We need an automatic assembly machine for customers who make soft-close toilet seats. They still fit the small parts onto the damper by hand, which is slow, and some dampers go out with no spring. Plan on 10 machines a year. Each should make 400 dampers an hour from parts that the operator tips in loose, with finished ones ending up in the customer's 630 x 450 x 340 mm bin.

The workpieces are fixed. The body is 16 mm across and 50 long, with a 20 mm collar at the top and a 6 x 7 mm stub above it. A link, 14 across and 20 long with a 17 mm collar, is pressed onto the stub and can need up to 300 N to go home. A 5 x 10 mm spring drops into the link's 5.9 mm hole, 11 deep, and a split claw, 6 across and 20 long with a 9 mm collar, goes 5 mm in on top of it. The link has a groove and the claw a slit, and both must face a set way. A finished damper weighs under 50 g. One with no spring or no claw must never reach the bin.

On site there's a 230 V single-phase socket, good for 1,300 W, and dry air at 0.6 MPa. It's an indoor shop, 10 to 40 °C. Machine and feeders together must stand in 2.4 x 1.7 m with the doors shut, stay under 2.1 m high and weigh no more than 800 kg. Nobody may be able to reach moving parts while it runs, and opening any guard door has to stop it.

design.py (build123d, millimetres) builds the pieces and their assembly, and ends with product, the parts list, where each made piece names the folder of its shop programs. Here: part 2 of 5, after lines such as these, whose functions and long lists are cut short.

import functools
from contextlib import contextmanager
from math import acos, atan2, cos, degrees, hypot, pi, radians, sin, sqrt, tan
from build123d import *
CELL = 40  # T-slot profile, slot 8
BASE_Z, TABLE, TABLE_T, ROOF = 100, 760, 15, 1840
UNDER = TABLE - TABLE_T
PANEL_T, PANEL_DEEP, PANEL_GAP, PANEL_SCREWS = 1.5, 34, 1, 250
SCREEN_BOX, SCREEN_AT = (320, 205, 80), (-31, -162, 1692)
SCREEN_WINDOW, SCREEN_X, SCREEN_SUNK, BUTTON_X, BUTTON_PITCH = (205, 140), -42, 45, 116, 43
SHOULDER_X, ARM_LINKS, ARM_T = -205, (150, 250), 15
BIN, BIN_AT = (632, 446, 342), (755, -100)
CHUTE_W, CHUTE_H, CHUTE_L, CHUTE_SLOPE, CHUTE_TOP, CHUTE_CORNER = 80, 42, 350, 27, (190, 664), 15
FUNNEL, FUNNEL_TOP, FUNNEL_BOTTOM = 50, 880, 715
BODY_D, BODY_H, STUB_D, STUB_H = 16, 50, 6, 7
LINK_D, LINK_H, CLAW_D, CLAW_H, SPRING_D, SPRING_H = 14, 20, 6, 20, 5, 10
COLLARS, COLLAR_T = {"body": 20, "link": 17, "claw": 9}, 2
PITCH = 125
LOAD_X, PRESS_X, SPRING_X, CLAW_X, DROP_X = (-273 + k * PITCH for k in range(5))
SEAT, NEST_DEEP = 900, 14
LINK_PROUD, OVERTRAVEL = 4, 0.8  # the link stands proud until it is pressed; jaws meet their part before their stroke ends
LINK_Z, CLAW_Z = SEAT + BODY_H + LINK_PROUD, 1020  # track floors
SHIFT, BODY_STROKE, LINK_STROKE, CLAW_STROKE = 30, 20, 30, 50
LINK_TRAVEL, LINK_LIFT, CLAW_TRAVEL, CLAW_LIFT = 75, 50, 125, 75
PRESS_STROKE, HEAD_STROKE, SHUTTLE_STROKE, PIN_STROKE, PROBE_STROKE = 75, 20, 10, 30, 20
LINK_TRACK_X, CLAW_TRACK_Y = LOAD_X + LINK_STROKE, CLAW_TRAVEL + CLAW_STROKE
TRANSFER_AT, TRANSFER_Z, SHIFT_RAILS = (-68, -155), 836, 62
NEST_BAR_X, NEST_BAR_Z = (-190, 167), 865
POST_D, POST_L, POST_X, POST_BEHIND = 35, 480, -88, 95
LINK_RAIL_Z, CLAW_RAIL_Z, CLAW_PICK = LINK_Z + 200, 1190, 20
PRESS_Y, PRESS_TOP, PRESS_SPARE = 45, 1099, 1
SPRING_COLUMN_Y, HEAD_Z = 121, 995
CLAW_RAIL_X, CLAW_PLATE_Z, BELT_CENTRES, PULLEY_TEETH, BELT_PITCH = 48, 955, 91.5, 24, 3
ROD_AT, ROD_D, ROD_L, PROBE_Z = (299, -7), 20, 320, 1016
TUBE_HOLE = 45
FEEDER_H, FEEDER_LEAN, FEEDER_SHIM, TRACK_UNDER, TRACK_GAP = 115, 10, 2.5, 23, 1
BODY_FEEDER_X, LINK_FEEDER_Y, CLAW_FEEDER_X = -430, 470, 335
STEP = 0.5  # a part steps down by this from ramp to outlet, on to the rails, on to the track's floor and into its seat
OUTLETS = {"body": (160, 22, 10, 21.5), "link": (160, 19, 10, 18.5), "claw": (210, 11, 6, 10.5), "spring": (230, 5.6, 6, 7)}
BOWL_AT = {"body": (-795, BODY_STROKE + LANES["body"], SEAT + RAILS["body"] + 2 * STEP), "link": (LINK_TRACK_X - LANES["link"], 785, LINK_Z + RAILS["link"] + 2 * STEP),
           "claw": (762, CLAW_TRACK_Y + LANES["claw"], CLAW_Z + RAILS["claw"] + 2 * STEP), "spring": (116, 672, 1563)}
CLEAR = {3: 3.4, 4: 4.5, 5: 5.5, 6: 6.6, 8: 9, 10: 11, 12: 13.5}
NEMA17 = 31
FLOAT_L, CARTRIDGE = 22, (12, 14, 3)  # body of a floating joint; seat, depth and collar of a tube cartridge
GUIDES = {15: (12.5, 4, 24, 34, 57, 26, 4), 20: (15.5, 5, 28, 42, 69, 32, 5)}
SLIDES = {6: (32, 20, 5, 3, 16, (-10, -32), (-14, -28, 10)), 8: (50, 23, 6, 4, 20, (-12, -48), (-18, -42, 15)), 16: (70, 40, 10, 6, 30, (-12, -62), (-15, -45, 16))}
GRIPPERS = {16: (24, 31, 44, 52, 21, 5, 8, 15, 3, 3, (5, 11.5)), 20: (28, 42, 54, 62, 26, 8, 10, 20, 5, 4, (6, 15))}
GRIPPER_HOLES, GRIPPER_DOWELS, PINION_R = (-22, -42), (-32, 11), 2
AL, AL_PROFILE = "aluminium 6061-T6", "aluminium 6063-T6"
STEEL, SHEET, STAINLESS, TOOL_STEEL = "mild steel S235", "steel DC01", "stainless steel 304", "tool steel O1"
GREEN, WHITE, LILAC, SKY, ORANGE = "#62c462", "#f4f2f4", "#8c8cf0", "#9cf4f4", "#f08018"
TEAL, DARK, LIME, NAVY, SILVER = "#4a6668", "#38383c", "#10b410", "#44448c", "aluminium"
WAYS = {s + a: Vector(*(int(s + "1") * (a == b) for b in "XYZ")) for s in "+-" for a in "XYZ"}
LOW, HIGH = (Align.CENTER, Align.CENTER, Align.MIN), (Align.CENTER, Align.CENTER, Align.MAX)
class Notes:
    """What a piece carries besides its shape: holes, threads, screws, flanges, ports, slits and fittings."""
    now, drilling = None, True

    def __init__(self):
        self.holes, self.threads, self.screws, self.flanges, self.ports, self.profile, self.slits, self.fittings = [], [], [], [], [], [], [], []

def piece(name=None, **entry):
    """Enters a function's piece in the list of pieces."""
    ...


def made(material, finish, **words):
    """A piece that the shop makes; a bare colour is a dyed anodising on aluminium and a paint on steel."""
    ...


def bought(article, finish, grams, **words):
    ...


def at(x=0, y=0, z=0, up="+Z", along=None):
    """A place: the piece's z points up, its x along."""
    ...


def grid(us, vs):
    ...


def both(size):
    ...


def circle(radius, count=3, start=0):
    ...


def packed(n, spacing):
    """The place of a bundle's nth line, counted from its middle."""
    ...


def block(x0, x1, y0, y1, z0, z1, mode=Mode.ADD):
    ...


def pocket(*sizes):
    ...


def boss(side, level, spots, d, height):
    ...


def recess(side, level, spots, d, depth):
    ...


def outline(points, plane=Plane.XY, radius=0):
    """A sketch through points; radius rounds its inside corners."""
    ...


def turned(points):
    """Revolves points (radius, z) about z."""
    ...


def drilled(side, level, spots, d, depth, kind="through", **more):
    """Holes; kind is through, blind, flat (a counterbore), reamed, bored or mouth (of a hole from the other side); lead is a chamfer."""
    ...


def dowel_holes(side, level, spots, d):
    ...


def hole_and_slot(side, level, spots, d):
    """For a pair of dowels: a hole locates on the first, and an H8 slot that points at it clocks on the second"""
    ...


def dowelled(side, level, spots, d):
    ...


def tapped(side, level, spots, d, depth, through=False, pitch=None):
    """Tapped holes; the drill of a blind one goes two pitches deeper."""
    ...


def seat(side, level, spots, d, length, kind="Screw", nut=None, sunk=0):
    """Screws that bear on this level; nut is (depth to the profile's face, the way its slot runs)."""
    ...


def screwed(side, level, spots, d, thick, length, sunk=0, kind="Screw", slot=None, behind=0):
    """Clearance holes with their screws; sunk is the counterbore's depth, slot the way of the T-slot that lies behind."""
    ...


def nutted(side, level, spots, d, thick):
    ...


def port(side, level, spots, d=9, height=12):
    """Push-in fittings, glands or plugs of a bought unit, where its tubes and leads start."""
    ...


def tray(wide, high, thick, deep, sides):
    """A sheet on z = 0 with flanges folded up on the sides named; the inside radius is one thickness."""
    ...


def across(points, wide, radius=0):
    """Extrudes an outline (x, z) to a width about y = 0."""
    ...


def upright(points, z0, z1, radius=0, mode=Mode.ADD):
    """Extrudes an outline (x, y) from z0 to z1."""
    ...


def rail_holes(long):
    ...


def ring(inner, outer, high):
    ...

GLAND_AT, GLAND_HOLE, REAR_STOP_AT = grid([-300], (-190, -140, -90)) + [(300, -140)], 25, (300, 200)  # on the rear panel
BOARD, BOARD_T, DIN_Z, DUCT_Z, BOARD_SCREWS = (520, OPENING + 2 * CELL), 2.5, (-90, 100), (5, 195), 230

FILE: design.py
@bought("self-adhesive steel striker plate", "zinc steel", 5)
def make_striker():
    with BuildPart() as part:
        Box(50, 14, 1, align=LOW)
    return part.part


# ======== Touchscreen, funnel, chute and bin

SCREEN_HOLE = (-55, 55)
BUTTONS = [(BUTTON_X, BUTTON_PITCH * (k - 1.5)) for k in range(4)]
BACK_SCREW_AT = 14
BACK_SCREWS, YOKE_HOLES = grid(both(70), [SCREEN_BOX[2] - BACK_SCREW_AT]), grid(both(16), [ROOF - CELL - 50 - 2 * ARM_T - SCREEN_AT[2]])


@made(SHEET, "#ececf4")
def make_screen_box():
    wide, high, deep = SCREEN_BOX
    with BuildPart() as part:
        tray(wide, high, PANEL_T, deep, ("+X", "-X", "+Y", "-Y"))
        pocket(SCREEN_X - SCREEN_WINDOW[0] / 2, SCREEN_X + SCREEN_WINDOW[0] / 2, -SCREEN_WINDOW[1] / 2, SCREEN_WINDOW[1] / 2, 0, PANEL_T)
        drilled("-Z", 0, BUTTONS, 22.5, PANEL_T)
        for side, s in (("+X", 1), ("-X", -1)):
            screwed(side, s * wide / 2, BACK_SCREWS, 4, PANEL_T, 12, kind="Button screw")
    return part.part


@made(SHEET, "#ececf4")
def make_screen_back():
    wide, high, thick = *(size - 2 * (PANEL_T + PANEL_GAP) for size in SCREEN_BOX[:2]), 2
    with BuildPart() as part:
        tray(wide, high, thick, BACK_SCREW_AT + 8, ("+X", "-X"))
        for side, s in (("+X", 1), ("-X", -1)):
            nutted(side, s * wide / 2, grid(both(70), [BACK_SCREW_AT]), 4, thick)
        screwed("+Z", thick, YOKE_HOLES, 6, thick, 16)
        drilled("+Z", thick, [SCREEN_HOLE], 28, thick)
    return part.part


@bought("touch panel 9 inch, 24 V 8 W, with sunk glare bezel and mounting clip", "#c4c4d0 plastic", 700)
def make_touch_panel():
    w, h = (size / 2 for size in SCREEN_WINDOW)
    with BuildPart() as part:
        block(-w - 3, w + 3, -h - 3, h + 3, -2, 0)
        block(0.3 - w, w - 0.3, 0.3 - h, h - 0.3, 0, SCREEN_SUNK + 12)
        pocket(2 - w, w - 2, 2 - h, h - 2, -2, SCREEN_SUNK)
        port("+Z", SCREEN_SUNK + 12, [(SCREEN_HOLE[0] - SCREEN_X, -SCREEN_HOLE[1])], 12, 2)
    return part.part


def control(head, high):
    with BuildPart() as part:
        turned([(0, -high), (head / 2 - 2, -high), (head / 2, 2 - high), (head / 2, -4), (13.5, -4), (13.5, 0), (11.2, 0), (11.2, 34), (0, 34)])
        port("+Z", 34, [(0, 0)], 8, 4)
    return part.part


@bought("push button 22 mm, 24 V, with clamp ring", "#c4c4d0 plastic", 30)
def make_push_button():
    return control(24, 8)


@bought("emergency stop button 22 mm, two break contacts, with clamp ring", "red plastic", 45)
def make_stop_button():
    return control(30, 16)


@made(AL, WHITE)
def make_arm_shoulder():
    with BuildPart() as part:
        block(-40, 40, -18, 18, 0, 20)
        screwed("+Z", 20, grid(both(28), [0]), 6, 20, 20, 10, slot="+X")
        tapped("+Z", 20, [(0, 0)], 10, 20, True)
    return part.part


def arm_link(long):
    with BuildSketch() as plan:
        with Locations((long / 2, 0)):
            SlotCenterToCenter(long, 32)
    extrude(plan.sketch, ARM_T)


@made(AL, WHITE)
def make_arm_upper_link():
    with BuildPart() as part:
        arm_link(ARM_LINKS[0])
        screwed("-Z", 0, [(0, 0)], 10, ARM_T, 30)
        tapped("-Z", 0, [(ARM_LINKS[0], 0)], 10, ARM_T, True)
    return part.part


@made(AL, WHITE)
def make_arm_spacer():
    with BuildPart() as part:
        turned([(0, 0), (14.5, 0), (15, 0.5), (15, 19.5), (14.5, 20), (0, 20)])
        drilled("+Z", 20, [(0, 0)], CLEAR[10], 20)
    return part.part


@made(AL, WHITE)
def make_arm_lower_link():
    with BuildPart() as part:
        arm_link(ARM_LINKS[1])
        screwed("-Z", 0, [(0, 0)], 10, ARM_T, 50)
        screwed("+Z", ARM_T, [(ARM_LINKS[1], 0)], 10, ARM_T, 30)
    return part.part


@made(AL, WHITE)
def make_arm_yoke():
    with BuildPart() as part:
        block(-25, 25, 0, 40, -20, 0)
        tapped("+Z", 0, [(0, 22)], 10, 20, True)
        tapped("-Y", 0, grid([x for x, _ in YOKE_HOLES], [-10]), 6, 16)
    return part.part


CHUTE_T, HANGER_T, HANGER = 2, 3, (100, 112)
CHUTE_PLACE = Pos(CHUTE_TOP[0], 0, CHUTE_TOP[1]) * Rot(0, CHUTE_SLOPE, 0) * Pos(CHUTE_L / 2, 0, 0)
CHUTE_HOLES = grid((15 - CHUTE_L / 2, 55 - CHUTE_L / 2), [26])
HANGER_HOLES = grid(both(38), [0])


@made(STAINLESS, "stainless steel")
def make_funnel():
    with BuildPart() as part:
        with BuildSketch():
            RectangleRounded(FUNNEL, FUNNEL, 3)
            RectangleRounded(FUNNEL - 3, FUNNEL - 3, 1.5, mode=Mode.SUBTRACT)
        extrude(amount=FUNNEL_TOP - FUNNEL_BOTTOM)
    return part.part


@made(STAINLESS, "stainless steel")
def make_chute():
    with BuildPart() as part:
        tray(CHUTE_L, CHUTE_W, CHUTE_T, CHUTE_H, ("+Y", "-Y"))
        chamfer(part.edges().filter_by(Axis.Y).group_by(Axis.X)[-1].group_by(Axis.Z)[-1], CHUTE_CORNER)
        for side, s in (("+Y", 1), ("-Y", -1)):
            nutted(side, s * CHUTE_W / 2, CHUTE_HOLES, 4, CHUTE_T)
    return part.part


@made(STAINLESS, "stainless steel")
def make_chute_hanger():
    wide = CHUTE_W + 2 * (HANGER_T + PANEL_GAP)
    spots = [(p.X - DROP_X, UNDER - p.Z) for p in ((CHUTE_PLACE * Pos(x, 0, z)).position for x, z in CHUTE_HOLES)]
    with BuildPart() as part:
        tray(HANGER[0], wide, HANGER_T, HANGER[1] - 20, ("+Y", "-Y"))
        with BuildSketch():
            RectangleRounded(FUNNEL + 0.3, FUNNEL + 0.3, 3)
        extrude(amount=HANGER_T, mode=Mode.SUBTRACT)
        screwed("+Z", HANGER_T, HANGER_HOLES, 6, HANGER_T, 12)
        for side, s in (("+Y", 1), ("-Y", -1)):
            screwed(side, s * wide / 2, spots, 4, HANGER_T, 12, kind="Button screw")
    return part.part


@bought("polypropylene bin 630 x 450 x 340", "#4848a0 plastic", 4500)
def make_bin():
    with BuildPart() as part:
        Box(*BIN, align=LOW)
        offset(amount=-6, openings=part.faces().sort_by(Axis.Z)[-1], kind=Kind.INTERSECTION)
    return part.part


# ======== Controls and air

@made("galvanised steel DX51D", "zinc steel")
def make_electrical_board():
    with BuildPart() as part:
        Box(*BOARD, BOARD_T, align=LOW)
        screwed("+Z", BOARD_T, grid(both(BOARD_SCREWS - 30), both(BOARD[1] / 2 - CELL / 2)), 6, BOARD_T, 12, kind="Button screw", slot="+X")
        nutted("+Z", BOARD_T, grid(both(BOARD_SCREWS + 12), DIN_Z) + grid(both(BOARD_SCREWS), DUCT_Z), 4, BOARD_T)
    return part.part


@bought("DIN rail 35 x 7.5, 500 long", "zinc steel", 170)
def make_din_rail():
    with BuildPart() as part:
        half = [(13.5, 0), (13.5, 6.5), (17.5, 6.5), (17.5, 7.5), (12.5, 7.5), (12.5, 1)]
        extrude(outline(half + [(-y, z) for y, z in half[::-1]], Plane.YZ), 250, both=True)
        screwed("+Z", 1, grid(both(BOARD_SCREWS + 12), [0]), 4, 1, 10, kind="Button screw")
    return part.part


@bought("slotted wiring duct 30 x 40, 500 long", "grey plastic", 190)
def make_wiring_duct():
    with BuildPart() as part:
        block(-250, 250, -15, 15, 0, 40)
        pocket(-250, 250, -13.5, 13.5, 1.5, 40)
        with Locations((0, 0, 10)), GridLocations(50, 0, 9, 1):
            Box(14, 40, 40, align=LOW, mode=Mode.SUBTRACT)
        screwed("+Z", 1.5, grid(both(BOARD_SCREWS), [0]), 4, 1.5, 10, kind="Button screw")
    return part.part


def din_unit(name, article, finish, grams, wide, high, deep, leads):
    """A unit that clips on DIN rail 35 x 7.5, whose face is z = 0; it has two rows of terminals on its front, each for half of its leads."""
    @piece(name, bought=article + ", with DIN rail clip", finish=finish, grams=grams)
    def make_unit():
        with BuildPart() as part:
            block(-wide / 2, wide / 2, -high / 2, high / 2, 0, deep - 12)
            block(-wide / 2, wide / 2, -22, 22, deep - 12, deep)
            for s in both(1):
                block(-wide / 2, wide / 2, s * 17.5, s * 21, -3, 0)
                block(-wide / 2, wide / 2, s * 17, s * 17.5, -3, -1)
            row = -(-leads // 2)
            port("+Z", deep - 12, grid([wide * ((k + 0.5) / row - 0.5) for k in range(row)], both(high / 2 - 8)), 5, 2)
        return part.part
    make_unit.wide = wide
    return make_unit


make_breaker = din_unit("Breaker", "circuit breaker, 2 poles, C10, 230 V", "white plastic", 220, 36, 82, 68, 2)
make_contactor = din_unit("Contactor", "safety contactor 230 V 12 A, coil 24 V", "grey plastic", 350, 45, 78, 85, 4)
make_power_supply = din_unit("Power supply", "power supply 230 V to 24 V 10 A 240 W, fused", SILVER, 1000, 63, 110, 112, 6)
make_safety_relay = din_unit("Safety relay", "two-channel safety relay 24 V, manual reset", "yellow plastic", 200, 45, 100, 105, 12)
make_stepper_driver = din_unit("Stepper driver", "stepper driver 24 V 2.2 A", "black plastic", 200, 30, 100, 76, 4)
make_terminal_strip = din_unit("Terminal strip", "terminal blocks 2.5 mm2 with earth terminals", "#a0a4a8 plastic", 300, 150, 62, 44, 18)
make_plc = din_unit("Controller", "PLC 24 V 15 W, 64 inputs, 64 outputs, 2 pulse outputs", "#50545c plastic", 1300, 300, 90, 80, 40)
make_fibre_amplifiers = din_unit("Fibre amplifiers", "bank of fifteen fibre amplifiers 24 V", "black plastic", 375, 150, 72, 36, 17)
DIN_ROWS = ([make_breaker, make_contactor, make_power_supply, make_safety_relay, make_stepper_driver, make_stepper_driver, make_terminal_strip], [make_plc, make_fibre_amplifiers])


@bought("valve manifold, ten 5/3 exhaust-centre solenoid valves 24 V 2.5 W, G1/8, with ducted exhaust", SILVER, 1900)
def make_valve_manifold():
    xs = [19 * (k - 4.5) for k in range(10)]
    with BuildPart() as part:
        block(-116, 116, -29, 29, 0, 25)
        with Locations(*[(x, 15, 25) for x in xs]):
            Box(18, 100, 27, align=LOW)
        screwed("+Z", 25, grid(both(108), [0]), 5, 25, 35)
        port("+Z", 52, grid(xs, both(10)), 10, 12)
        port("-Y", -29, grid((-60, 0, 60, -90), [12]), 14, 14)
    return part.part


@bought("vibratory feeder controller 230 V 3 A, 40 to 120 Hz, fused, with 24 V run input", "#d8d4c4 paint", 850)
def make_feeder_controller():
    with BuildPart() as part:
        block(-28, 28, -75, 75, 0, 2)
        block(-28, 28, -60, 60, 2, 105)
        boss("-Y", -60, [(0, 75)], 20, 1)
        screwed("+Z", 2, grid([0], both(68)), 4, 2, 12, kind="Button screw")
        port("+Z", 105, grid(both(14), [40]) + [(0, 10)], 12, 8)
    return part.part


@bought("filter, regulator, mist separator and 24 V soft-start dump valve, G3/8", SILVER, 1400)
def make_air_unit():
    with BuildPart() as part:
        block(-40, 40, -12, 12, 0, 12)
        block(-80, 80, -22, 22, 12, 62)
        boss("-Y", -22, grid(both(52), [37]), 42, 95)
        boss("+Y", 22, [(0, 37)], 36, 50)
        boss("+Z", 62, [(0, 0)], 42, 10)
        tapped("-Z", 0, grid(both(25), [0]), 5, 10)
        port("+X", 80, [(0, 37)], 16, 16)
        port("-X", -80, [(0, 37)], 16, 16)
        port("+Y", 22, [(52, 37)], 8, 8)
    return part.part


@bought("bulkhead exhaust silencer with two push-in ports for tube 10 and clamp nut", "black plastic", 70)
def make_silencer():
    with BuildPart() as part:
        turned([(0, -45), (17, -45), (20, -42), (20, 0), (16.9, 0), (16.9, 14), (0, 14)])
        port("+Z", 14, grid(both(8), [0]), 14, 10)
    return part.part


GATE_BOX_AT = (-540, -165)


@bought("control station 24 V: start, reset, emergency stop with two break contacts, and terminals for a gate switch", "yellow plastic", 450)
def make_gate_box():
    """Comes on its lead, to be hung outside the site's fence."""
    with BuildPart() as part:
        Box(70, 150, 55, align=LOW)
        fillet(part.edges().filter_by(Axis.Z), 6)
        boss("+Z", 55, grid([0], (0, 45)), 24, 8)
        boss("+Z", 55, [(0, -45)], 36, 20)
        port("-Y", -75, grid(both(15), [25]), 14, 12)
    return part.part


@bought("main switch 230 V 20 A, lockable", "yellow plastic", 180)
def make_main_switch():
    with BuildPart() as part:
        block(-24, 24, -24, 24, 0, 40)
        block(-5, 5, -22, 22, 40, 56)
        tapped("-Z", 0, grid(both(16), [0]), 4, 8)
        port("-Z", 0, [(0, 0)], 14, 8)
        port("-Y", -24, [(0, 20)], 14, 10)
    return part.part


def grommet(r, groove):
    """The membrane that closes round its lines is not drawn"""
    with BuildPart() as part:
        turned([(r - 2, -2), (r + 3, -2), (r + 3, 0), (r, 0), (r, groove), (r + 0.5, groove), (r - 0.5, 6), (r - 2, 6)])
    return part.part


@bought("snap-in membrane grommet for a 25 hole, IP54", "black plastic", 6)
def make_grommet():
    return grommet(GLAND_HOLE / 2, PANEL_T)


@bought("snap-in cable grommet for a 16 hole", "black plastic", 2)
def make_cover_grommet():
    return grommet(COVER_HOLE / 2, COVER_T + 0.5)


ENTRY_LINES, ENTRY_SPACING = 32, 3.3


@bought("push-in rubber membrane cable entry for a 45 hole, 32 lines", "black rubber", 12, material="rubber")
def make_table_grommet():
    """Each line has an opening of its own, which is too small for a dropped spring."""
    r = TUBE_HOLE / 2
    with BuildPart() as part:
        turned([(r - 1, -3), (r + 5, -3), (r + 5, 0), (r + 0.3, 0), (r + 0.3, TABLE_T - 1), (r - 0.5, TABLE_T), (0, TABLE_T), (0, TABLE_T - 1), (r - 1, TABLE_T - 1)])
        recess("+Z", TABLE_T, [(x, -y) for x, y in (packed(n, ENTRY_SPACING) for n in range(ENTRY_LINES))], 4, 1)
    return part.part


# ======== Transfer

SUPPORT_X, SUPPORT_HOLES, SUPPORT_DOWELS = 81, grid([16], both(60)), grid([0], both(40))
LONG_RAIL_Y, LONG_RAIL_X, LONG_CYLINDER_Y, SHIFT_BLOCK_Y = -102, 63, -68, -43  # the last three on the cross plate
CROSS_FRONT, LONG_BLOCKS, LONG_LUG_X, STOP_Y = -98, (163, 248), 204, -30  # blocks and lug from the first gripper
LUG, LUG_HOLES, BRACKET_HOLES, BRACKET_AXIS = 16, both(11), both(22), 14
ROD_REACH = 30  # from the shoulder of a 16 bore cylinder to what is screwed on its rod
SHIFT_SHOULDER, SHIFT_LUG_Y = LONG_RAIL_Y + CROSS_FRONT - ROD_REACH, CROSS_FRONT + FLOAT_L + LUG / 2
LONG_SHOULDER = PRESS_X + LONG_LUG_X - LUG / 2 - FLOAT_L - ROD_REACH - PITCH
STOPS_X = (PRESS_X + LONG_LUG_X - LUG / 2 - PITCH, PRESS_X + LONG_LUG_X + LUG / 2)
GRIP_REACH, VEE = 40, (4, 1.5)  # from a transfer gripper's guide to the part; half width and depth of its vee
PAD_L, COLLAR_ROOM = 8, 2.5  # of a handler's finger
EYE_AT, EYE_HOLES, BASE_HOLDER_AT = (3.6, -62), grid([0], both(6)), (40, -73)  # of a cable holder; its place on the transfer's base


def square(size, x, y):
    half = GUIDES[size][5] / 2
    return grid((x - half, x + half), (y - half, y + half))


def pillar(thick, wide, high, foot, holes, dowels, d=6):
    """An upright about x = 0 with a foot toward +x that is dowelled and screwed to the table."""
    across([(-thick / 2, 0), (foot, 0), (foot, 12), (thick / 2, 12), (thick / 2, high), (-thick / 2, high)], wide)
    screwed("+Z", 12, holes, d, 12, 25)
    hole_and_slot("-Z", 0, dowels, 5)


@made(AL, LILAC)
def make_transfer_support():
    with BuildPart() as part:
        pillar(12, 160, TRANSFER_Z - TABLE, 24, SUPPORT_HOLES, SUPPORT_DOWELS)
        tapped("+Z", TRANSFER_Z - TABLE, grid([0], both(60)), 6, 14)
        dowelled("+Z", TRANSFER_Z - TABLE, [(0, 0)], 5)
    return part.part


@made(AL, LILAC)
def make_transfer_base():
    with BuildPart() as part:
        Box(2 * SUPPORT_X + 24, 170, 12, align=LOW)
        screwed("+Z", 12, grid(both(SUPPORT_X), both(60)), 6, 12, 20, kind="Sunk screw")
        hole_and_slot("-Z", 0, grid(both(SUPPORT_X), [0]), 5)
        tapped("+Z", 12, grid(both(SHIFT_RAILS), rail_holes(160)) + grid(BRACKET_HOLES, [SHIFT_SHOULDER + 5 - TRANSFER_AT[1]]), 4, 12, True)
        tapped("+Z", 12, [(BASE_HOLDER_AT[0] + u, BASE_HOLDER_AT[1] + v) for u, v in EYE_HOLES], 4, 12, True)
    return part.part


@made(AL, "#505058")
def make_cylinder_bracket():
    with BuildPart() as part:
        block(-28, 28, 0, 10, 0, 30)
        drilled("+Y", 10, [(0, BRACKET_AXIS)], 16.2, 10)
        screwed("+Z", 30, grid(BRACKET_HOLES, [5]), 4, 30, 35, 4)
    return part.part


def rod_lug(d, axis, high):
    with BuildPart() as part:
        block(-15, 15, -LUG / 2, LUG / 2, 0, high)
        tapped("+Y", LUG / 2, [(0, axis)], d, LUG, True)
        tapped("-Z", 0, grid(LUG_HOLES, [0]), 4, 10)
    return part.part


@made(AL, "#c06868")
def make_rod_lug():
    return rod_lug(6, 10, 20)


@made(AL, SKY)
def make_cross_plate():
    x = TRANSFER_AT[0]
    with BuildPart() as part:
        upright([(-82, CROSS_FRONT), (85, CROSS_FRONT), (85, -60), (203, -60), (203, 24), (-82, 24)], 0, 10, 8)
        screwed("+Z", 10, square(15, -SHIFT_RAILS, SHIFT_BLOCK_Y) + square(15, SHIFT_RAILS, SHIFT_BLOCK_Y) + grid(LUG_HOLES, [SHIFT_LUG_Y]), 4, 10, 10, 5.5)
        tapped("+Z", 10, grid([LONG_RAIL_X + u for u in rail_holes(280)], [0]) + [(LONG_SHOULDER + 5 - x, LONG_CYLINDER_Y + v) for v in BRACKET_HOLES], 4, 10, True)
        screwed("-Z", 0, [(stop - x + s * u, STOP_Y) for stop, s in zip(STOPS_X, both(1)) for u in (12, 28)], 4, 10, 10, 5.5)
    return part.part


@made(AL, "#c06868")
def make_limit_block():
    with BuildPart() as part:
        block(7, 33, -8, 8, 0, 22)
        tapped("+X", 33, [(0, 15)], 8, 26, True, 1)
        tapped("-Z", 0, grid((12, 28), [0]), 4, 7)
    return part.part


@made(AL, "#c06868")
def make_beam_lug():
    with BuildPart() as part:
        block(-LUG / 2, LUG / 2, LONG_CYLINDER_Y - 12, -10, -20, 0)
        tapped("+X", LUG / 2, [(LONG_CYLINDER_Y, BRACKET_AXIS - GUIDES[15][2])], 6, LUG, True)
        tapped("+Z", 0, grid([0], (-32, -18)), 4, 10)
    return part.part


GRIPPER_Y = -SHIFT - GRIP_REACH - LONG_RAIL_Y
BEAM_FRONT, BEAM_HOLDER_X, BEAM_HOLDER_HOLES, BEAM_HOLDER = -38, 180, grid(both(10), [-28]), (44, 84, 42)  # cable holder


@made(AL, ORANGE)
def make_transfer_beam():
    with BuildPart() as part:
        block(-24, 3 * PITCH + 24, BEAM_FRONT, 27, 0, 10)
        screwed("+Z", 10, square(15, LONG_BLOCKS[0], 0) + square(15, LONG_BLOCKS[1], 0) + grid([LONG_LUG_X], (-32, -18)), 4, 10, 10, 5.5)
        tapped("+Z", 10, grid([k * PITCH for k in range(4)], [GRIPPER_Y + u for u in GRIPPER_HOLES]), 4, 10, True)
        dowelled("+Z", 10, grid([k * PITCH + s for k in range(4) for s in both(GRIPPER_DOWELS[1])], [GRIPPER_Y + GRIPPER_DOWELS[0]]), 3)
        tapped("+Z", 10, [(BEAM_HOLDER_X + u, v) for u, v in BEAM_HOLDER_HOLES], 4, 10, True)
    return part.part


BEAM_HOLDER_Y, BEAM_EYE_Z = BEAM_FRONT + 18 - BEAM_HOLDER[1] / 2, 23


@made(STAINLESS, "stainless steel")
def make_beam_cable_holder():
    """Gathers the grippers' lines in front of the beam, where their loop begins."""
    wide, long, high = BEAM_HOLDER
    with BuildPart() as part:
        tray(wide, long, PANEL_T, high, ("-Y",))
        screwed("+Z", PANEL_T, [(u, v - BEAM_HOLDER_Y) for u, v in BEAM_HOLDER_HOLES], 4, PANEL_T, 10, kind="Button screw")
        drilled("-Y", -long / 2, [(0, BEAM_EYE_Z)], GLAND_HOLE, PANEL_T)
    return part.part


def finger(bore, tip, face, vee=None, groove=0):
    """A finger on the outside of an open jaw; face is its distance from the middle when its vee or groove holds the part."""
    _, _, _, _, gap, jaw_t, _, jaw_l, travel, d, holes = GRIPPERS[bore]
    inner, outer, face = gap / 2 + jaw_t, gap / 2 + jaw_t + d + 2, face + travel - OVERTRAVEL
    if vee:
        grip = [(jaw_l + 1.5, face), (vee - VEE[0], face), (vee, face + VEE[1]), (vee + VEE[0], face)]
    else:  # set back for the part's collar
        grip = [(jaw_l + 1.5, face + COLLAR_ROOM), (tip - PAD_L, face + COLLAR_ROOM), (tip - PAD_L, face)]
    with BuildPart() as part:
        upright([(1, outer), (1, inner), (jaw_l + 1.5, inner), *grip, (tip, face), (tip, face + 5), (jaw_l + 8, outer)], -5, 5, 1.5)
        if groove:
            pocket(jaw_l, tip, face - 1, face + 1, -groove / 2, groove / 2)
        screwed("+Y", outer, grid(holes, [0]), d, d + 2, {3: 10, 4: 12}[d])
    return part.part


@made(TOOL_STEEL, "blackened steel")
def make_transfer_finger():
    return finger(16, GRIP_REACH + 6, BODY_D / 2 * hypot(*VEE) / VEE[0] - VEE[1], GRIP_REACH)


NEST_FOOT_HOLES, NEST_HOLES, ROOT = grid((22, 46), both(14)), grid(both(14.5), [11]), 0.5
NEST_FOOT_DOWELS, NEST_DOWELS = grid([0], both(17)), grid(both(14.5), [-5])


@made(AL, LIME)
def make_nest_bracket():
    with BuildPart() as part:
        pillar(12, 50, NEST_BAR_Z - TABLE, 56, NEST_FOOT_HOLES, NEST_FOOT_DOWELS)
        tapped("+Z", NEST_BAR_Z - TABLE, grid([0], both(10)), 5, 12)
        dowelled("+Z", NEST_BAR_Z - TABLE, [(0, 0)], 5)
    return part.part


@made("steel C45", "#b0a060")
def make_nest_bar():
    with BuildPart() as part:
        block(*NEST_BAR_X, -20, 20, 0, 20)
        screwed("+Z", 20, grid((NEST_BAR_X[0] + 6, NEST_BAR_X[1] - 6), both(10)), 5, 20, 30)
        tapped("+Z", 20, [(x + u, v) for x in (PRESS_X, SPRING_X, CLAW_X) for u, v in NEST_HOLES], 4, 12)
        hole_and_slot("-Z", 0, grid((NEST_BAR_X[0] + 6, NEST_BAR_X[1] - 6), [0]), 5)
        dowelled("+Z", 20, [(x + u, v) for x in (PRESS_X, SPRING_X, CLAW_X) for u, v in NEST_DOWELS], 4)
    return part.part


def ease_roots(part):
    """Rounds the inside corners of a piece that is hardened."""
    if Notes.drilling:
        fillet([edge for edge in part.edges() if edge.is_interior and not on_a_round(part, edge)], ROOT)


def on_a_round(part, edge):
    """Whether the two faces at an edge run into each other without a corner."""
    first, second = (face.normal_at(edge @ 0.5) for face in part.faces() if any(edge.is_same(other) for other in face.edges()))
    return first.dot(second) > 0.99


def u_pocket(d, z0, z1, way, reach=30):
    """A pocket for a round part at the origin that is open toward the angle way."""
    with BuildSketch(Plane.XY.offset(z0)) as plan:
        with Locations(Rot(0, 0, way) * Pos(reach / 2, 0)):
            SlotCenterToCenter(reach, d)
    extrude(plan.sketch, z1 - z0, mode=Mode.SUBTRACT)


PLUNGER_Y, PLUNGER_X, SENSE_Z = -3, 7.2, 7  # the ball bears in front of the body's middle and presses it back into its nest


@made(TOOL_STEEL, "blackened steel")
def make_nest():
    floor, r = SEAT - NEST_BAR_Z - 20, BODY_D / 2 + 0.1
    with BuildPart() as part:
        block(-21, 21, -12, 20, 0, floor + NEST_DEEP)
        u_pocket(2 * r, floor, floor + NEST_DEEP, -90)
        ease_roots(part)
        screwed("+Z", floor + NEST_DEEP, NEST_HOLES, 4, floor + NEST_DEEP, 35)
        hole_and_slot("-Z", 0, NEST_DOWELS, 4)
        tapped("+X", 21, [(PLUNGER_Y, floor + SENSE_Z)], 4, 21 - r, True)
        tapped("+Y", 20, [(0, floor + SENSE_Z)], 4, 20.3 - r, True)
    return part.part


# ======== Escapements

STAND_HOLES, STAND_DOWELS, SLIDE_L = grid([24], both(18)), grid([0], both(22)), 60
BODY_SLIDE_AT, BODY_SLIDE_Z = (15, -65), 848  # from the body's place at the track's end
SEAT_EDGE, STOP_PLATE_AT, STOP_PLATE_HOLES = BODY_D / 2 - 0.1, (-56, -24), grid([18], (-20, 2))
LINK_SLIDE_AT, LINK_SLIDE_Z = (-30, 52), 872  # from the link spindle


def slide_stand(top):
    with BuildPart() as part:
        pillar(20, SLIDE_L, top - TABLE, 36, STAND_HOLES, STAND_DOWELS)
        tapped("+Z", top - TABLE, grid([0], [SLIDE_L / 2 + u for u in SLIDES[8][5]]), 4, 12)
    return part.part


def slide_holes(size, place):
    x0, x1, y = SLIDES[size][6]
    return [tuple((place * Pos(u, v)).position)[:2] for u, v in grid((x0, x1), both(y))]


@made(AL, "#7c7cc8")
def make_body_slide_stand():
    return slide_stand(BODY_SLIDE_Z)


@made(AL, "#7c7cc8")
def make_link_slide_stand():
    return slide_stand(LINK_SLIDE_Z)

@made(TOOL_STEEL, "#78c8c8")
def make_separating_seat():
    floor, r = SEAT - BODY_SLIDE_Z - SLIDES[8][1], BODY_D / 2 + 0.1
    with BuildPart() as part:
        block(-SEAT_EDGE, 37, -55, 26, 0, 8)
        block(-SEAT_EDGE, 20, -12, 26, 8, floor + NEST_DEEP)
        upright([(r, r), (-20, r), (-20, -20), (r, -20)], floor, floor + NEST_DEEP, mode=Mode.SUBTRACT)
        fillet(part.edges().filter_by(Axis.Z).sort_by_distance((r, r, floor + 5))[0], r)
        ease_roots(part)
        screwed("+Z", 8, slide_holes(8, at(*BODY_SLIDE_AT, along="-Y")), 4, 8, 12)
        tapped("+X", 20, [(PLUNGER_Y, floor + SENSE_Z)], 4, 20 - r, True)
    return part.part


@made(AL, "#7c7cc8")
def make_body_stop_plate():
    """Closes the open side of the separating seat on the line, so that the plunger holds the body."""
    high, (x, y) = SEAT + NEST_DEEP - TABLE, STOP_PLATE_AT
    with BuildPart() as part:
        pillar(12, 60, high, 30, STOP_PLATE_HOLES, STAND_DOWELS)
        block(6, -x - BODY_D / 2 - 0.1, -10 - y, 30, high - NEST_DEEP + 1, high)
    return part.part


MOTOR_HOLES = grid(both(NEMA17 / 2), both(NEMA17 / 2))
LINK_PLATE_T, LINK_HOUSING_H, CLAW_HOUSING_H, CAP_T, CUP = 8, 30, 40, 3, 6
LINK_HEAD_D, CLAW_HEAD_D, JOURNAL = 20, 9, 12.01  # each cup takes one part and parts it from the next; k5 journals
# Over a cup's floor: one fibre finds the link's groove or the claw's slit, the other the spindle's home hole, with the cup open to its track
ANGLE_FIBRE, HOME_FIBRE, HOME_HOLE = 8, -4, (2, 3)
LINK_CAP_Z = LINK_SLIDE_Z + SLIDES[8][1] + LINK_PLATE_T + LINK_HOUSING_H
CLAW_CAP_Z = CLAW_PLATE_Z + 10 + CLAW_HOUSING_H


@made(AL, "#e8e098")
def make_link_motor_plate():
    with BuildPart() as part:
        block(-22, 22, -21, 76, 0, LINK_PLATE_T)
        drilled("+Z", LINK_PLATE_T, [(0, 0)], 22.05, LINK_PLATE_T, "bored")
        drilled("+Z", LINK_PLATE_T, MOTOR_HOLES, CLEAR[3], LINK_PLATE_T)
        screwed("+Z", LINK_PLATE_T, slide_holes(8, at(*LINK_SLIDE_AT, along="-X")), 4, LINK_PLATE_T, 12)
    return part.part


def housing(high, deep):
    block(-21, 21, -21, 21, 0, high)
    drilled("+Z", high, MOTOR_HOLES, CLEAR[3], high)
    drilled("+Z", high, [(0, 0)], 23, high)
    drilled("+Z", high, [(0, 0)], 28, deep, "bored", lead=0.5)  # H7 seat of bearing 6001


@made(AL, "#f8a0a0")
def make_link_housing():
    with BuildPart() as part:
        housing(LINK_HOUSING_H, 8)
        drilled("+X", 21, [(0, 9)], 6, 10.5)
    return part.part


@made(AL, "#f8a0a0")
def make_claw_housing():
    with BuildPart() as part:
        housing(CLAW_HOUSING_H, CLAW_HOUSING_H)  # one bore for both bearings, which carriage and retainer shut in
        drilled("-Z", 0, [(0, 0)], 28, 0, "mouth", lead=0.5)
    return part.part


def retainer(floor, reach, gate, cup, length, fibre):
    """Holds the outer ring down, shuts the track with its gate while the seat is away, and carries the two fibres."""
    with BuildPart() as part:
        block(-21, 21, -21, reach, 0, CAP_T)
        block(*gate, LINK_HEAD_D / 2 + 0.5, reach, CAP_T, floor + CUP)
        block(*gate, cup / 2 + 0.5, reach, floor - 2, floor + CUP)
        block(*((-21, -15, -6, 6) if fibre == "-X" else (-6, 6, -21, -15)), CAP_T, floor + 15)
        drilled("-Z", 0, [(0, 0)], LINK_HEAD_D + 0.5, CAP_T)
        screwed("+Z", CAP_T, MOTOR_HOLES, 3, CAP_T, length)
        tapped(fibre, -21, grid([0], (floor + ANGLE_FIBRE, floor + HOME_FIBRE)), 4, 6, True)
    return part.part


@made("steel C45", "#f8a0a0")
def make_link_retainer():
    return retainer(LINK_Z - LINK_CAP_Z, LINK_STROKE + 8, (0.1 - LINK_D / 2, -2), LINK_HEAD_D, 45, "-Y")


@made("steel C45", "#c86868")
def make_claw_retainer():
    return retainer(CLAW_Z - CLAW_CAP_Z, CLAW_STROKE + 10, (-2, CLAW_D / 2 - 0.1), CLAW_HEAD_D, 50, "-X")


@made("steel C45", "steel")
def make_link_spindle():
    floor, r, end = LINK_Z - LINK_CAP_Z, LINK_HEAD_D / 2, 3 - LINK_HOUSING_H
    with BuildPart() as part:
        turned([(0, end), (5.5, end), (JOURNAL / 2, end + 0.5), (JOURNAL / 2, 0), (8, 0), (8, 4), (r, 6), (r, floor + CUP), (0, floor + CUP)])
        u_pocket(LINK_D + 0.3, floor, floor + CUP, 90)
        drilled("-Z", end, [(0, 0)], 5, 16, "reamed")
        tapped("+X", 6, [(0, 9 - LINK_HOUSING_H)], 3, 4.2, True)
        drilled("-X", -r, [(0, floor + HOME_FIBRE)], *HOME_HOLE, "blind")
    return part.part


PULLEY_H, PULLEY_D = 20, PULLEY_TEETH * BELT_PITCH / pi - 0.76
PULLEY_Z = CLAW_PLATE_Z - 1 - PULLEY_H


@made("steel C45", "steel")
def make_claw_spindle():
    floor, r, step, end = CLAW_Z - CLAW_CAP_Z, CLAW_HEAD_D / 2, PULLEY_Z + PULLEY_H - CLAW_CAP_Z, PULLEY_Z - CLAW_CAP_Z
    with BuildPart() as part:
        turned([(0, end), (4.5, end), (5, end + 0.5), (5, step), (5.5, step), (JOURNAL / 2, step + 0.5), (JOURNAL / 2, 0), (8, 0), (8, 6), (r, 8), (r, floor + CUP), (0, floor + CUP)])
        u_pocket(CLAW_D + 0.4, floor, floor + CUP, 0)
        pocket(4.5, 6, -5, 5, step - 7, step - 1)
        drilled("-X", -r, [(0, floor + HOME_FIBRE)], *HOME_HOLE, "blind")
    return part.part


def spacer(bore, outside):
    """Stands between like rings of the claw spindle's two bearings."""
    long, r = CLAW_HOUSING_H - 16, outside / 2
    with BuildPart() as part:
        turned([(0, 0), (r - 0.3, 0), (r, 0.3), (r, long - 0.3), (r - 0.3, long), (0, long)])
        drilled("+Z", long, [(0, 0)], bore, long)
    return part.part


@made("steel C45", "steel")
def make_spindle_sleeve():
    return spacer(12.2, 16)


@made("steel C45", "steel")
def make_housing_sleeve():
    return spacer(23, 27.9)


@made("steel C45", "steel")
def make_adjusting_ring():
    with BuildPart() as part:
        turned([(0, 0), (10, 0), (10, 7), (8, 7), (8, 8), (0, 8)])
        drilled("+Z", 8, [(0, 0)], JOURNAL + 0.02, 8, "reamed")
        tapped("+X", 10, [(0, 3.5)], 3, 4.3, True)
    return part.part


def pulley(bore):
    with BuildPart() as part:
        turned([(0, 0), (13.5, 0), (13.5, 1), (PULLEY_D / 2, 1), (PULLEY_D / 2, 12), (13.5, 12), (13.5, 13), (9, 13), (9, PULLEY_H), (0, PULLEY_H)])
        recess("+Z", 12, circle(PULLEY_D / 2 - 0.35, PULLEY_TEETH), 1.8, 11)
        Hole(bore / 2)
        tapped("+X", 9, [(0, 16)], 3, 9.3 - bore / 2, True)
    return part.part


@bought("timing pulley 3M, 24 teeth, bore 5", SILVER, 18)
def make_motor_pulley():
    return pulley(5)


@bought("timing pulley 3M, 24 teeth, bore 10", SILVER, 15)
def make_spindle_pulley():
    return pulley(10)


@bought("timing belt 255-3M-10", "black rubber", 7, material="rubber")
def make_belt():
    with BuildPart() as part:
        with BuildSketch():
            SlotCenterToCenter(BELT_CENTRES, PULLEY_D + 2.4, rotation=90)
            SlotCenterToCenter(BELT_CENTRES, PULLEY_D, rotation=90, mode=Mode.SUBTRACT)
        extrude(amount=10)
    return part.part


CLAW_BLOCK_Y, CLAW_LUG_Y, CLAW_STAND_Y, CLAW_AXIS, CLAW_STAND_L = 45, 93 - FLOAT_L, 52, 20, 146  # from the claw spindle
CLAW_STAND_Z, CLAW_STAND_HOLES, CLAW_BRACKET_HOLES = CLAW_PLATE_Z - GUIDES[15][2], grid([26], both(55)), (-12, -30)
CLAW_STAND_DOWELS = grid([0], both(60))


@made(AL, "#e0c888")
def make_claw_carriage():
    with BuildPart() as part:
        block(-22, CLAW_RAIL_X + 20, -22, BELT_CENTRES + 22, 0, 10)
        drilled("+Z", 10, [(0, 0)], 23, 10)
        drilled("+Z", 10, [(0, BELT_CENTRES)], 22.5, 10)
        tapped("+Z", 10, MOTOR_HOLES, 3, 10, True)
        screwed("-Z", 0, [(x, y + BELT_CENTRES) for x, y in MOTOR_HOLES], 3, 10, 10, 4)
        screwed("+Z", 10, square(15, CLAW_RAIL_X, CLAW_BLOCK_Y), 4, 10, 10, 5.5)
        screwed("-Z", 0, [(CLAW_RAIL_X + u, CLAW_LUG_Y) for u in LUG_HOLES], 4, 10, 10, 5.5)
    return part.part


@made(AL, "#c06868")
def make_claw_lug():
    return rod_lug(8, CLAW_AXIS, CLAW_AXIS + 9)


@made(AL, "#6c6ce0")
def make_claw_stand():
    high = CLAW_STAND_Z - TABLE
    with BuildPart() as part:
        pillar(20, CLAW_STAND_L, high, 36, CLAW_STAND_HOLES, CLAW_STAND_DOWELS)
        tapped("+Z", high, grid([0], [CLAW_BLOCK_Y - CLAW_STAND_Y + u for u in rail_holes(160)]), 4, 12)
        tapped("+Y", CLAW_STAND_L / 2, grid([0], [high + z for z in CLAW_BRACKET_HOLES]), 6, 12)
    return part.part


@made(AL, "#6c6ce0")
def make_claw_cylinder_plate():
    axis = GUIDES[15][2] + 10 + CLAW_AXIS
    with BuildPart() as part:
        block(-20, 20, -40, axis + 20, 0, 10)
        drilled("+Z", 10, [(0, axis)], 22.2, 10)
        screwed("+Z", 10, grid([0], CLAW_BRACKET_HOLES), 6, 10, 20)
    return part.part


# ======== Handlers: x = 0 is the gripper's axis, z = 0 the middle of the rail

LIFT_X, LIFT_Z, BEAM_END = -26, -25, 50
CARRIAGE_X = LIFT_X - 10
BEAM_X = CARRIAGE_X - GUIDES[20][2]
HANDLER_AXIS, HANDLER_LUG_Y, HOLDER_Z, HOLDER_HOLES = (CARRIAGE_X - 10, 60), 22 - FLOAT_L, 19, (-74, -54)
PICK_STOP_HOLES, PICK_STOP_AT = grid((-50, -30), [-22]), (-20.5, -30, LIFT_Z - SLIDES[16][2] - 1 - CLAW_PICK)
HAND_Z, FINGER_L, POST_FOOT_HOLES, SLIT = LIFT_Z - 75, 42, grid([0], both(33)), 2
POST_Z, POST_PILOT, POST_KEY, POST_FOOT_DOWELS = 15, 5, (13, 0), [(-14, -18), (14, 18)]
HOLDER_T, STOP_PIN, STOP_PIN_IN = 18, 6, 10  # the lower holder's notch sits on this pin, which sets the handler's height and angle
STOP_PIN_Z = [z - HOLDER_Z - HOLDER_T / 2 + STOP_PIN / 2 for z in (LINK_RAIL_Z, CLAW_RAIL_Z)]


@made(AL, "#7c7cc8")
def make_post_foot():
    high = POST_Z + POST_PILOT
    with BuildPart() as part:
        Box(44, 90, high, align=LOW)
        screwed("+Z", high, POST_FOOT_HOLES, 8, high, 25, 8.5)
        screwed("-Z", 0, [(0, 0)], 10, high, 20, 10.5)
        drilled("+Z", high, [(0, 0)], POST_D + 0.02, POST_PILOT, "bored", lead=1)
        dowelled("+Z", POST_Z, [POST_KEY], 4)
        hole_and_slot("-Z", 0, POST_FOOT_DOWELS, 5)
    return part.part


def chromed_rod(d, long, thread_d):
    turned([(0, 0), (d / 2 - 1, 0), (d / 2, 1), (d / 2, long - 1), (d / 2 - 1, long), (0, long)])
    tapped("-Z", 0, [(0, 0)], thread_d, 20)


@made("hardened shaft steel", "chrome")
def make_handler_post():
    with BuildPart() as part:
        chromed_rod(POST_D, POST_L, 10)
        dowel_holes("-Z", 0, [POST_KEY], 4)
        drilled("-Y", -POST_D / 2, grid([0], [z - TABLE - POST_Z for z in STOP_PIN_Z]), STOP_PIN, STOP_PIN_IN + 2, "reamed")
        tapped("+Z", POST_L, EYE_HOLES, 4, 10)
    return part.part


@made(STAINLESS, "stainless steel")
def make_cable_holder():
    """At the ends of a free loop of lines: on a handler's gripper and on its post, and on the transfer's base."""
    with BuildPart() as part:
        with BuildSketch():
            with Locations(EYE_AT):
                Circle(GLAND_HOLE / 2 + 6)
                Rectangle(15, 12 - EYE_AT[1], align=(Align.CENTER, Align.MIN))
        extrude(amount=PANEL_T)
        screwed("+Z", PANEL_T, EYE_HOLES, 4, PANEL_T, 8, kind="Button screw")
        drilled("+Z", PANEL_T, [EYE_AT], GLAND_HOLE, PANEL_T)
    return part.part


def split_clamp(d, half, high, length):
    """The bore for a rod on the z axis, a slit toward +y and the screw that draws it shut."""
    drilled("-Z", -high / 2, [(0, 0)], d + 0.05, high, "bored", lead=1)
    Notes.now.slits.append((SLIT, d / 2, high))
    if Notes.drilling:
        pocket(-SLIT / 2, SLIT / 2, 0, d / 2 + 20, -high / 2, high / 2)
    screwed("+X", half, [(d / 2 + 8, 0)], 6, half, length)
    tapped("-X", -half, [(d / 2 + 8, 0)], 6, half, True)


@made(AL, NAVY)
def make_post_holder():
    face = BEAM_X - 15 - POST_X
    with BuildPart() as part:
        upright([(-22, -82), (face, -82), (face, -28), (22, -28), (22, 34), (-22, 34)], -HOLDER_T / 2, HOLDER_T / 2, 7)
        u_pocket(STOP_PIN + 0.02, -HOLDER_T / 2, STOP_PIN - HOLDER_T / 2, -90, 32)
        split_clamp(POST_D, 22, HOLDER_T, 40)
        tapped("+X", face, grid(HOLDER_HOLES, [0]), 6, 14)
    return part.part


def handler_beam(travel, rail_l):
    with BuildPart() as part:
        block(-15, 0, -BEAM_END, travel + BEAM_END, -30, 30)
        tapped("+X", 0, grid([travel / 2 + u for u in rail_holes(rail_l)], [0]), 5, 15, True)
        screwed("+X", 0, grid([travel + POST_BEHIND + y for y in HOLDER_HOLES], both(HOLDER_Z)), 6, 15, 20, 6.5)
        tapped("-Y", -BEAM_END, grid([-7.5], both(7)), 5, 13)
        tapped("+Y", travel + BEAM_END, grid([-7.5], both(7)), 5, 13)
    return part.part


@made(AL, "#5c5cc0")
def make_link_beam():
    return handler_beam(LINK_TRAVEL, 160)


@made(AL, "#5c5cc0")
def make_claw_beam():
    return handler_beam(CLAW_TRAVEL, 220)


def end_plate(side, top):
    y = 10 if side == "+Y" else -10
    block(BEAM_X - 15, LIFT_X + 5, 0, y, -30, top)
    screwed(side, y, grid([BEAM_X - 7.5], both(7)), 5, 10, 16, 5.5)
    tapped(side, y, [(CARRIAGE_X + 5, 0)], 10, 10, True, 1)


@made(AL, "#d07020")
def make_front_stop():
    with BuildPart() as part:
        end_plate("-Y", 30)
    return part.part


@made(AL, "#d07020")
def make_rear_stop():
    with BuildPart() as part:
        end_plate("+Y", HANDLER_AXIS[1] + 16)
        drilled("+Y", 10, [HANDLER_AXIS], 16.2, 10)
        tapped("+Y", 10, PICK_STOP_HOLES, 5, 10, True)
    return part.part


@made(AL, "#d07020")
def make_pick_stop():
    """Hangs behind the rear stop; over the cup its absorber ends the claw lift's stroke early."""
    x, y, z = PICK_STOP_AT
    with BuildPart() as part:
        block(-58, x + 7.5, 0, 10, z - 28, -14)
        block(x - 8.5, x + 7.5, y - 7, 0, z - 28, z - 16)
        screwed("+Y", 10, PICK_STOP_HOLES, 5, 10, 20)
        tapped("-Z", z - 28, [(x, y)], 8, 12, True, 1)
    return part.part


@made(AL, "#e0e010")
def make_handler_carriage():
    with BuildPart() as part:
        block(CARRIAGE_X, LIFT_X, -35, 35, -35, HANDLER_AXIS[1] + 18)
        screwed("+X", LIFT_X, square(20, 0, 0), 5, 10, 10, 5.5)
        screwed("+X", LIFT_X, [(HANDLER_LUG_Y, HANDLER_AXIS[1] + u) for u in LUG_HOLES], 4, 10, 10, 5.5)
        tapped("+X", LIFT_X, grid([0], [LIFT_Z - u for u in SLIDES[16][5]]), 6, 10, True)
    return part.part


PLATE_TOP = LIFT_Z - SLIDES[16][6][1] + 8


@made(AL, "#68b068")
def make_gripper_plate():
    x0, x1, y = SLIDES[16][6]
    with BuildPart() as part:
        block(0, 8, -24, 24, HAND_Z + 12, PLATE_TOP)
        screwed("+X", 8, grid(both(y), (LIFT_Z - x0, LIFT_Z - x1)), 5, 8, 16)
        tapped("+X", 8, grid([0], [HAND_Z - u for u in GRIPPER_HOLES]), 4, 8, True)
        dowelled("-X", 0, grid(both(GRIPPER_DOWELS[1]), [HAND_Z - GRIPPER_DOWELS[0]]), 3)
        tapped("+Z", PLATE_TOP, [(4 + u, v) for u, v in EYE_HOLES], 4, 10)
    return part.part


@made(TOOL_STEEL, "blackened steel")
def make_link_finger():
    return finger(20, FINGER_L, 6.7, groove=4)


@made(TOOL_STEEL, "blackened steel")
def make_claw_finger():
    return finger(20, FINGER_L, 2.6, groove=3)


# ======== Press, spring station and inspection

PRESS_FOOT_HOLES, SPRING_FOOT_HOLES = grid((26, 52), both(19)), grid((22, 44), both(20))
PRESS_TOP_DOWELS, HEAD_DOWELS, PRESS_HEAD_L = [(-7, -7), (7, 7)], ((-24, -20), (-24, 20)), 29
HEAD_T, MINI_SLIDE_Y, MINI_SLIDE_L, GUIDE_H, SHUTTLE_W = 8, 45, 42, 29, 28
GUIDE_HOLES, PIN_BRACKET_HOLES, PIN_SHOULDER = grid(both(19.5), (-9, 2)), grid(both(9), [-24]), 116
PIN_D, SPRING_BORE = SPRING_D, SPRING_D + 0.4  # the pin is as wide as the spring, so that it cannot slip inside the coils
PROBE_X = 20  # the inspection cylinder stands beside its fibre


@made(AL, NAVY)
def make_press_column():
    high = PRESS_TOP - TABLE
    with BuildPart() as part:
        pillar(25, 60, high, 62, PRESS_FOOT_HOLES, STAND_DOWELS, 8)
        tapped("+Z", high, grid([0], both(18)), 8, 20)
        dowelled("+Z", high, PRESS_TOP_DOWELS, 5)
    return part.part


@made("steel C45", GREEN)
def make_press_plate():
    with BuildPart() as part:
        block(-30, 30, -26, PRESS_Y + 25, 0, 15)
        drilled("+Z", 15, [(0, 0)], 24.2, 15)
        screwed("+Z", 15, grid(both(18), [PRESS_Y + 12.5]), 8, 15, 25, 8.5)
        hole_and_slot("-Z", 0, [(-v, PRESS_Y + 12.5 + u) for u, v in PRESS_TOP_DOWELS], 5)
    return part.part


@made("steel C45", "blackened steel")
def make_press_head():
    """Its flat face is wider than the link's collar; the body's stub alone guides the link."""
    with BuildPart() as part:
        turned([(0, 0), (10, 0), (11, 1), (11, PRESS_HEAD_L - 1), (10, PRESS_HEAD_L), (0, PRESS_HEAD_L)])
        tapped("+Z", PRESS_HEAD_L, [(0, 0)], 10, 15, pitch=1.25)
    return part.part


@made(AL, NAVY)
def make_spring_column():
    front = HEAD_Z + HEAD_T + 9 - TABLE
    with BuildPart() as part:
        pillar(16, 64, front + 53, 54, SPRING_FOOT_HOLES, STAND_DOWELS)
        tapped("+X", 8, grid([0], (front + 12, front + 36)), 5, 16, True)
        hole_and_slot("+X", 8, [(v, front - u) for u, v in HEAD_DOWELS], 3)
    return part.part


@made(TOOL_STEEL, "#d8d090")
def make_spring_floor():
    with BuildPart() as part:
        block(-27, 27, -30, SPRING_COLUMN_Y - 3, 0, HEAD_T)
        drilled("+Z", HEAD_T, [(0, 0)], SPRING_BORE, HEAD_T, lead=0.3)
        tapped("+Z", HEAD_T, GUIDE_HOLES, 4, HEAD_T, True)
        tapped("+Z", HEAD_T, grid([0], [MINI_SLIDE_Y - u for u in SLIDES[6][5]]), 3, HEAD_T, True)
        screwed("-Z", 0, PIN_BRACKET_HOLES + grid(both(16), [SPRING_COLUMN_Y - 16.5]), 5, HEAD_T, 14, kind="Sunk screw")
    return part.part


@made(TOOL_STEEL, "blackened steel")
def make_spring_shuttle():
    top, step, thick = SLIDES[6][1], MINI_SLIDE_Y - 6.5, SPRING_H - 0.3
    with BuildPart() as part:
        extrude(outline([(3, 0.05), (step, 0.05), (step, top), (78, top), (78, top + 6), (30, top + 6), (30, thick), (3, thick)], Plane.YZ), SHUTTLE_W / 2, both=True)
        ease_roots(part)
        drilled("+Z", thick, [(0, SHUTTLE_STROKE)], SPRING_BORE, thick, lead=0.3)
        drilled("+X", SHUTTLE_W / 2, [(SHUTTLE_STROKE, SPRING_H / 2)], 3, SHUTTLE_W)  # the fibre looks through here at the spring
        screwed("+Z", top + 6, slide_holes(6, at(0, MINI_SLIDE_Y, along="-Y")), 3, 6, 10)
    return part.part


@made(TOOL_STEEL, "#c878c8")
def make_spring_guide():
    roof = SPRING_H + 0.3  # the joint between two springs lies in the gap between shuttle and roof
    with BuildPart() as part:
        block(-25, 25, -14, 19, 0, GUIDE_H)
        pocket(-SHUTTLE_W / 2 - 0.2, SHUTTLE_W / 2 + 0.2, -14, 19, 0, roof)
        ease_roots(part)
        drilled("+Z", GUIDE_H, [(0, 0)], PIN_D + 0.2, GUIDE_H - roof)
        drilled("+Z", GUIDE_H, [(0, SHUTTLE_STROKE)], *CARTRIDGE[:2], "bored", lead=0.3)
        # The mouth of this hole is wider than the tube's bore
        drilled("+Z", GUIDE_H - CARTRIDGE[1], [(0, SHUTTLE_STROKE)], SPRING_BORE, GUIDE_H - CARTRIDGE[1] - roof, lead=0.7)
        tapped("+X", 25, [(SHUTTLE_STROKE, SPRING_H / 2)], 4, 24.8 - SHUTTLE_W / 2, True)
        screwed("+Z", GUIDE_H, GUIDE_HOLES, 4, GUIDE_H, 35)
    return part.part


@made(AL, "#7c7cc8")
def make_pin_bracket():
    with BuildPart() as part:
        extrude(outline([(-30, 0), (-18, 0), (-18, PIN_SHOULDER - 10), (14, PIN_SHOULDER - 10), (14, PIN_SHOULDER), (-30, PIN_SHOULDER)], Plane.YZ), 16, both=True)
        drilled("+Z", PIN_SHOULDER, [(0, 0)], 16.2, 10)
        tapped("-Z", 0, PIN_BRACKET_HOLES, 5, 10)
    return part.part


PIN_HOLDER_L, PIN_L, PIN_SEAT = 23, 55, 8.5


@made("steel C45", "blackened steel")
def make_pin_holder():
    with BuildPart() as part:
        turned([(0, -PIN_HOLDER_L), (4.5, -PIN_HOLDER_L), (5, 0.5 - PIN_HOLDER_L), (5, 0), (0, 0)])
        tapped("+Z", 0, [(0, 0)], 6, 9)
        drilled("-Z", -PIN_HOLDER_L, [(0, 0)], PIN_D, PIN_SEAT, "reamed", lead=0.5)
    return part.part


@piece(bought=f"ISO2338 {PIN_D}x{PIN_L}")
def make_spring_pin():
    with BuildPart() as part:
        Cylinder(PIN_D / 2, PIN_L, align=LOW)
    return part.part


@made("hardened shaft steel", "chrome")
def make_inspection_rod():
    with BuildPart() as part:
        chromed_rod(ROD_D, ROD_L, 8)
    return part.part


@made(AL, WHITE)
def make_inspection_clamp():
    reach = ROD_AT[0] - DROP_X - PROBE_X - 8.5
    with BuildPart() as part:
        block(-17, 17, -reach, 26, -18, 18)
        split_clamp(ROD_D, 17, 36, 30)
        tapped("-Y", -reach, grid([ROD_AT[1]], both(12)), 4, 12)
    return part.part


@made(AL, "#7c7cc8")
def make_probe_plate():
    with BuildPart() as part:
        block(-8, PROBE_X + 8, -17, 17, -5, 0)
        screwed("-Z", -5, grid([PROBE_X], both(10.5)), 4, 5, 10)
        tapped("+Z", 0, [(0, 0)], 4, 5, True)
    return part.part


@bought("damper body, the workpiece", "#c8c8c8 plastic", 11, prop=True)
def make_damper_body():
    with BuildPart() as part:
        turned([(0, 0), (BODY_D / 2 - 0.6, 0), (BODY_D / 2, 0.6), (BODY_D / 2, BODY_H), (STUB_D / 2, BODY_H), (STUB_D / 2, BODY_H + STUB_H), (0, BODY_H + STUB_H)])
        boss("-Z", BODY_H, [(0, 0)], COLLARS["body"], COLLAR_T)
    return part.part


@bought("link block, the workpiece", "white plastic", 3, prop=True)
def make_link_block():
    with BuildPart() as part:
        Cylinder(LINK_D / 2, LINK_H, align=LOW)
        pocket(-LINK_D / 2, 1.5 - LINK_D / 2, -1, 1, 0, LINK_H / 2 + 1)
        boss("-Z", LINK_H, [(0, 0)], COLLARS["link"], COLLAR_T)
        recess("-Z", 0, [(0, 0)], STUB_D, STUB_H)
        recess("-Z", 0, [(0, 0)], STUB_D + 0.4, STUB_H - LINK_PROUD)
        recess("+Z", LINK_H, [(0, 0)], CLAW_D - 0.1, 11)
        recess("+Z", LINK_H, [(0, 0)], CLAW_D + 0.6, 1)
    return part.part


@bought("split claw, the workpiece", "black plastic", 1, prop=True)
def make_claw():
    with BuildPart() as part:
        Cylinder(CLAW_D / 2, CLAW_H, align=LOW)
        boss("-Z", CLAW_H, [(0, 0)], COLLARS["claw"], COLLAR_T)
        pocket(-0.6, 0.6, -CLAW_D, CLAW_D, 0, CLAW_H / 2)
    return part.part


# ======== Linear feeders: parts travel toward +x

FEEDER_HOLES, FEEDER_MID, FEEDER_HALF, FEEDER_SPAN = grid((20, 80), both(42)), 70.5, 60, 29
FEEDER_LEVELS = (8, 28, 53, 89, 109)  # tops of base, foot and mass; underside and top of the vibrating block
# Foot and mass swing against the track on four rubber mounts, which keep the shaking from the table
FEEDER_MOUNT, FEEDER_MOUNTS, FEEDER_LEAF_T, FEEDER_MAGNET_SHIM = dict(foot=10, screw=4), grid((-60, 70), both(22)), 1.2, 1
ENTRY, ENTRY_GAP, COVER_GAP, TRACK_COVER_T, TALL_WALL = 70, 20, 0.4, 5, 6.6  # rails at a track's start, open length after them; the cover is too low for a part to tip
FEEDER_TIES, FEEDER_SIDE_HOLES, DECK_HOLES, TRACK_HOLES = grid((-10, 20), [0]), grid((-25, 35), [40]), grid((-45, 35), both(21)), both(25)
RISER_HOLES = {"link": (98, 125), "claw": (30, 70)}
# track: width and height of the part, front wall, the end at the escapement, its way; FEEDER_BACK is the feeder's distance from that end
TRACKS = {"body": (BODY_D, BODY_H + STUB_H, NEST_DEEP, (LOAD_X - SEAT_EDGE - TRACK_GAP, BODY_STROKE, SEAT + STEP), "+X"),
          "link": (LINK_D, LINK_H, CUP, (LINK_TRACK_X, LINK_TRAVEL + LINK_HEAD_D / 2 + TRACK_GAP / 2, LINK_Z + STEP), "-Y"),
          "claw": (CLAW_D, CLAW_H, CUP, (CLAW_X + CLAW_HEAD_D / 2 + TRACK_GAP / 2, CLAW_TRACK_Y, CLAW_Z + STEP), "-X")}
FEEDER_BACK = {"body": TRACKS["body"][3][0] - BODY_FEEDER_X, "link": LINK_FEEDER_Y - TRACKS["link"][3][1], "claw": CLAW_FEEDER_X - TRACKS["claw"][3][0]}


def track_length(kind):
    return abs((Vector(BOWL_AT[kind]) - Vector(TRACKS[kind][3])).dot(WAYS[TRACKS[kind][4]])) - OUTLETS[kind][0] - TRACK_GAP


def feeder_place(kind):
    return at(*TRACKS[kind][3], along=TRACKS[kind][4]) * Pos(-FEEDER_BACK[kind], 0, -TRACK_UNDER - FEEDER_H)


def leaf_plane(lean, x=0, z=0, end=1):
    """The plane of a leaf whose top leans back from the feed; its z looks toward end."""
    return Plane((x, 0, z), (0, end, 0), (end * cos(radians(lean)), 0, end * sin(radians(lean))))


def leaning(z0, z1, half=FEEDER_HALF):
    return [(s * half - (z - FEEDER_MID) * tan(radians(FEEDER_LEAN)), z) for s, z in ((-1, z0), (1, z0), (1, z1), (-1, z1))]


@made(STEEL, "#ece4dc")
def make_feeder_base():
    with BuildPart() as part:
        with BuildSketch():
            RectangleRounded(182, 105, 4)
        extrude(amount=FEEDER_LEVELS[0])
        drilled("+Z", FEEDER_LEVELS[0], FEEDER_HOLES, 8, FEEDER_LEVELS[0])  # room to line the track up with its seat
        screwed("-Z", 0, FEEDER_MOUNTS, 4, FEEDER_LEVELS[0], 12, kind="Sunk screw")
    return part.part


@piece(bought="ISO7089 M6")
def make_feeder_washer():
    seat("+Z", 1.6, [(0, 0)], 6, 25)
    return ring(6.4, 12, 1.6)
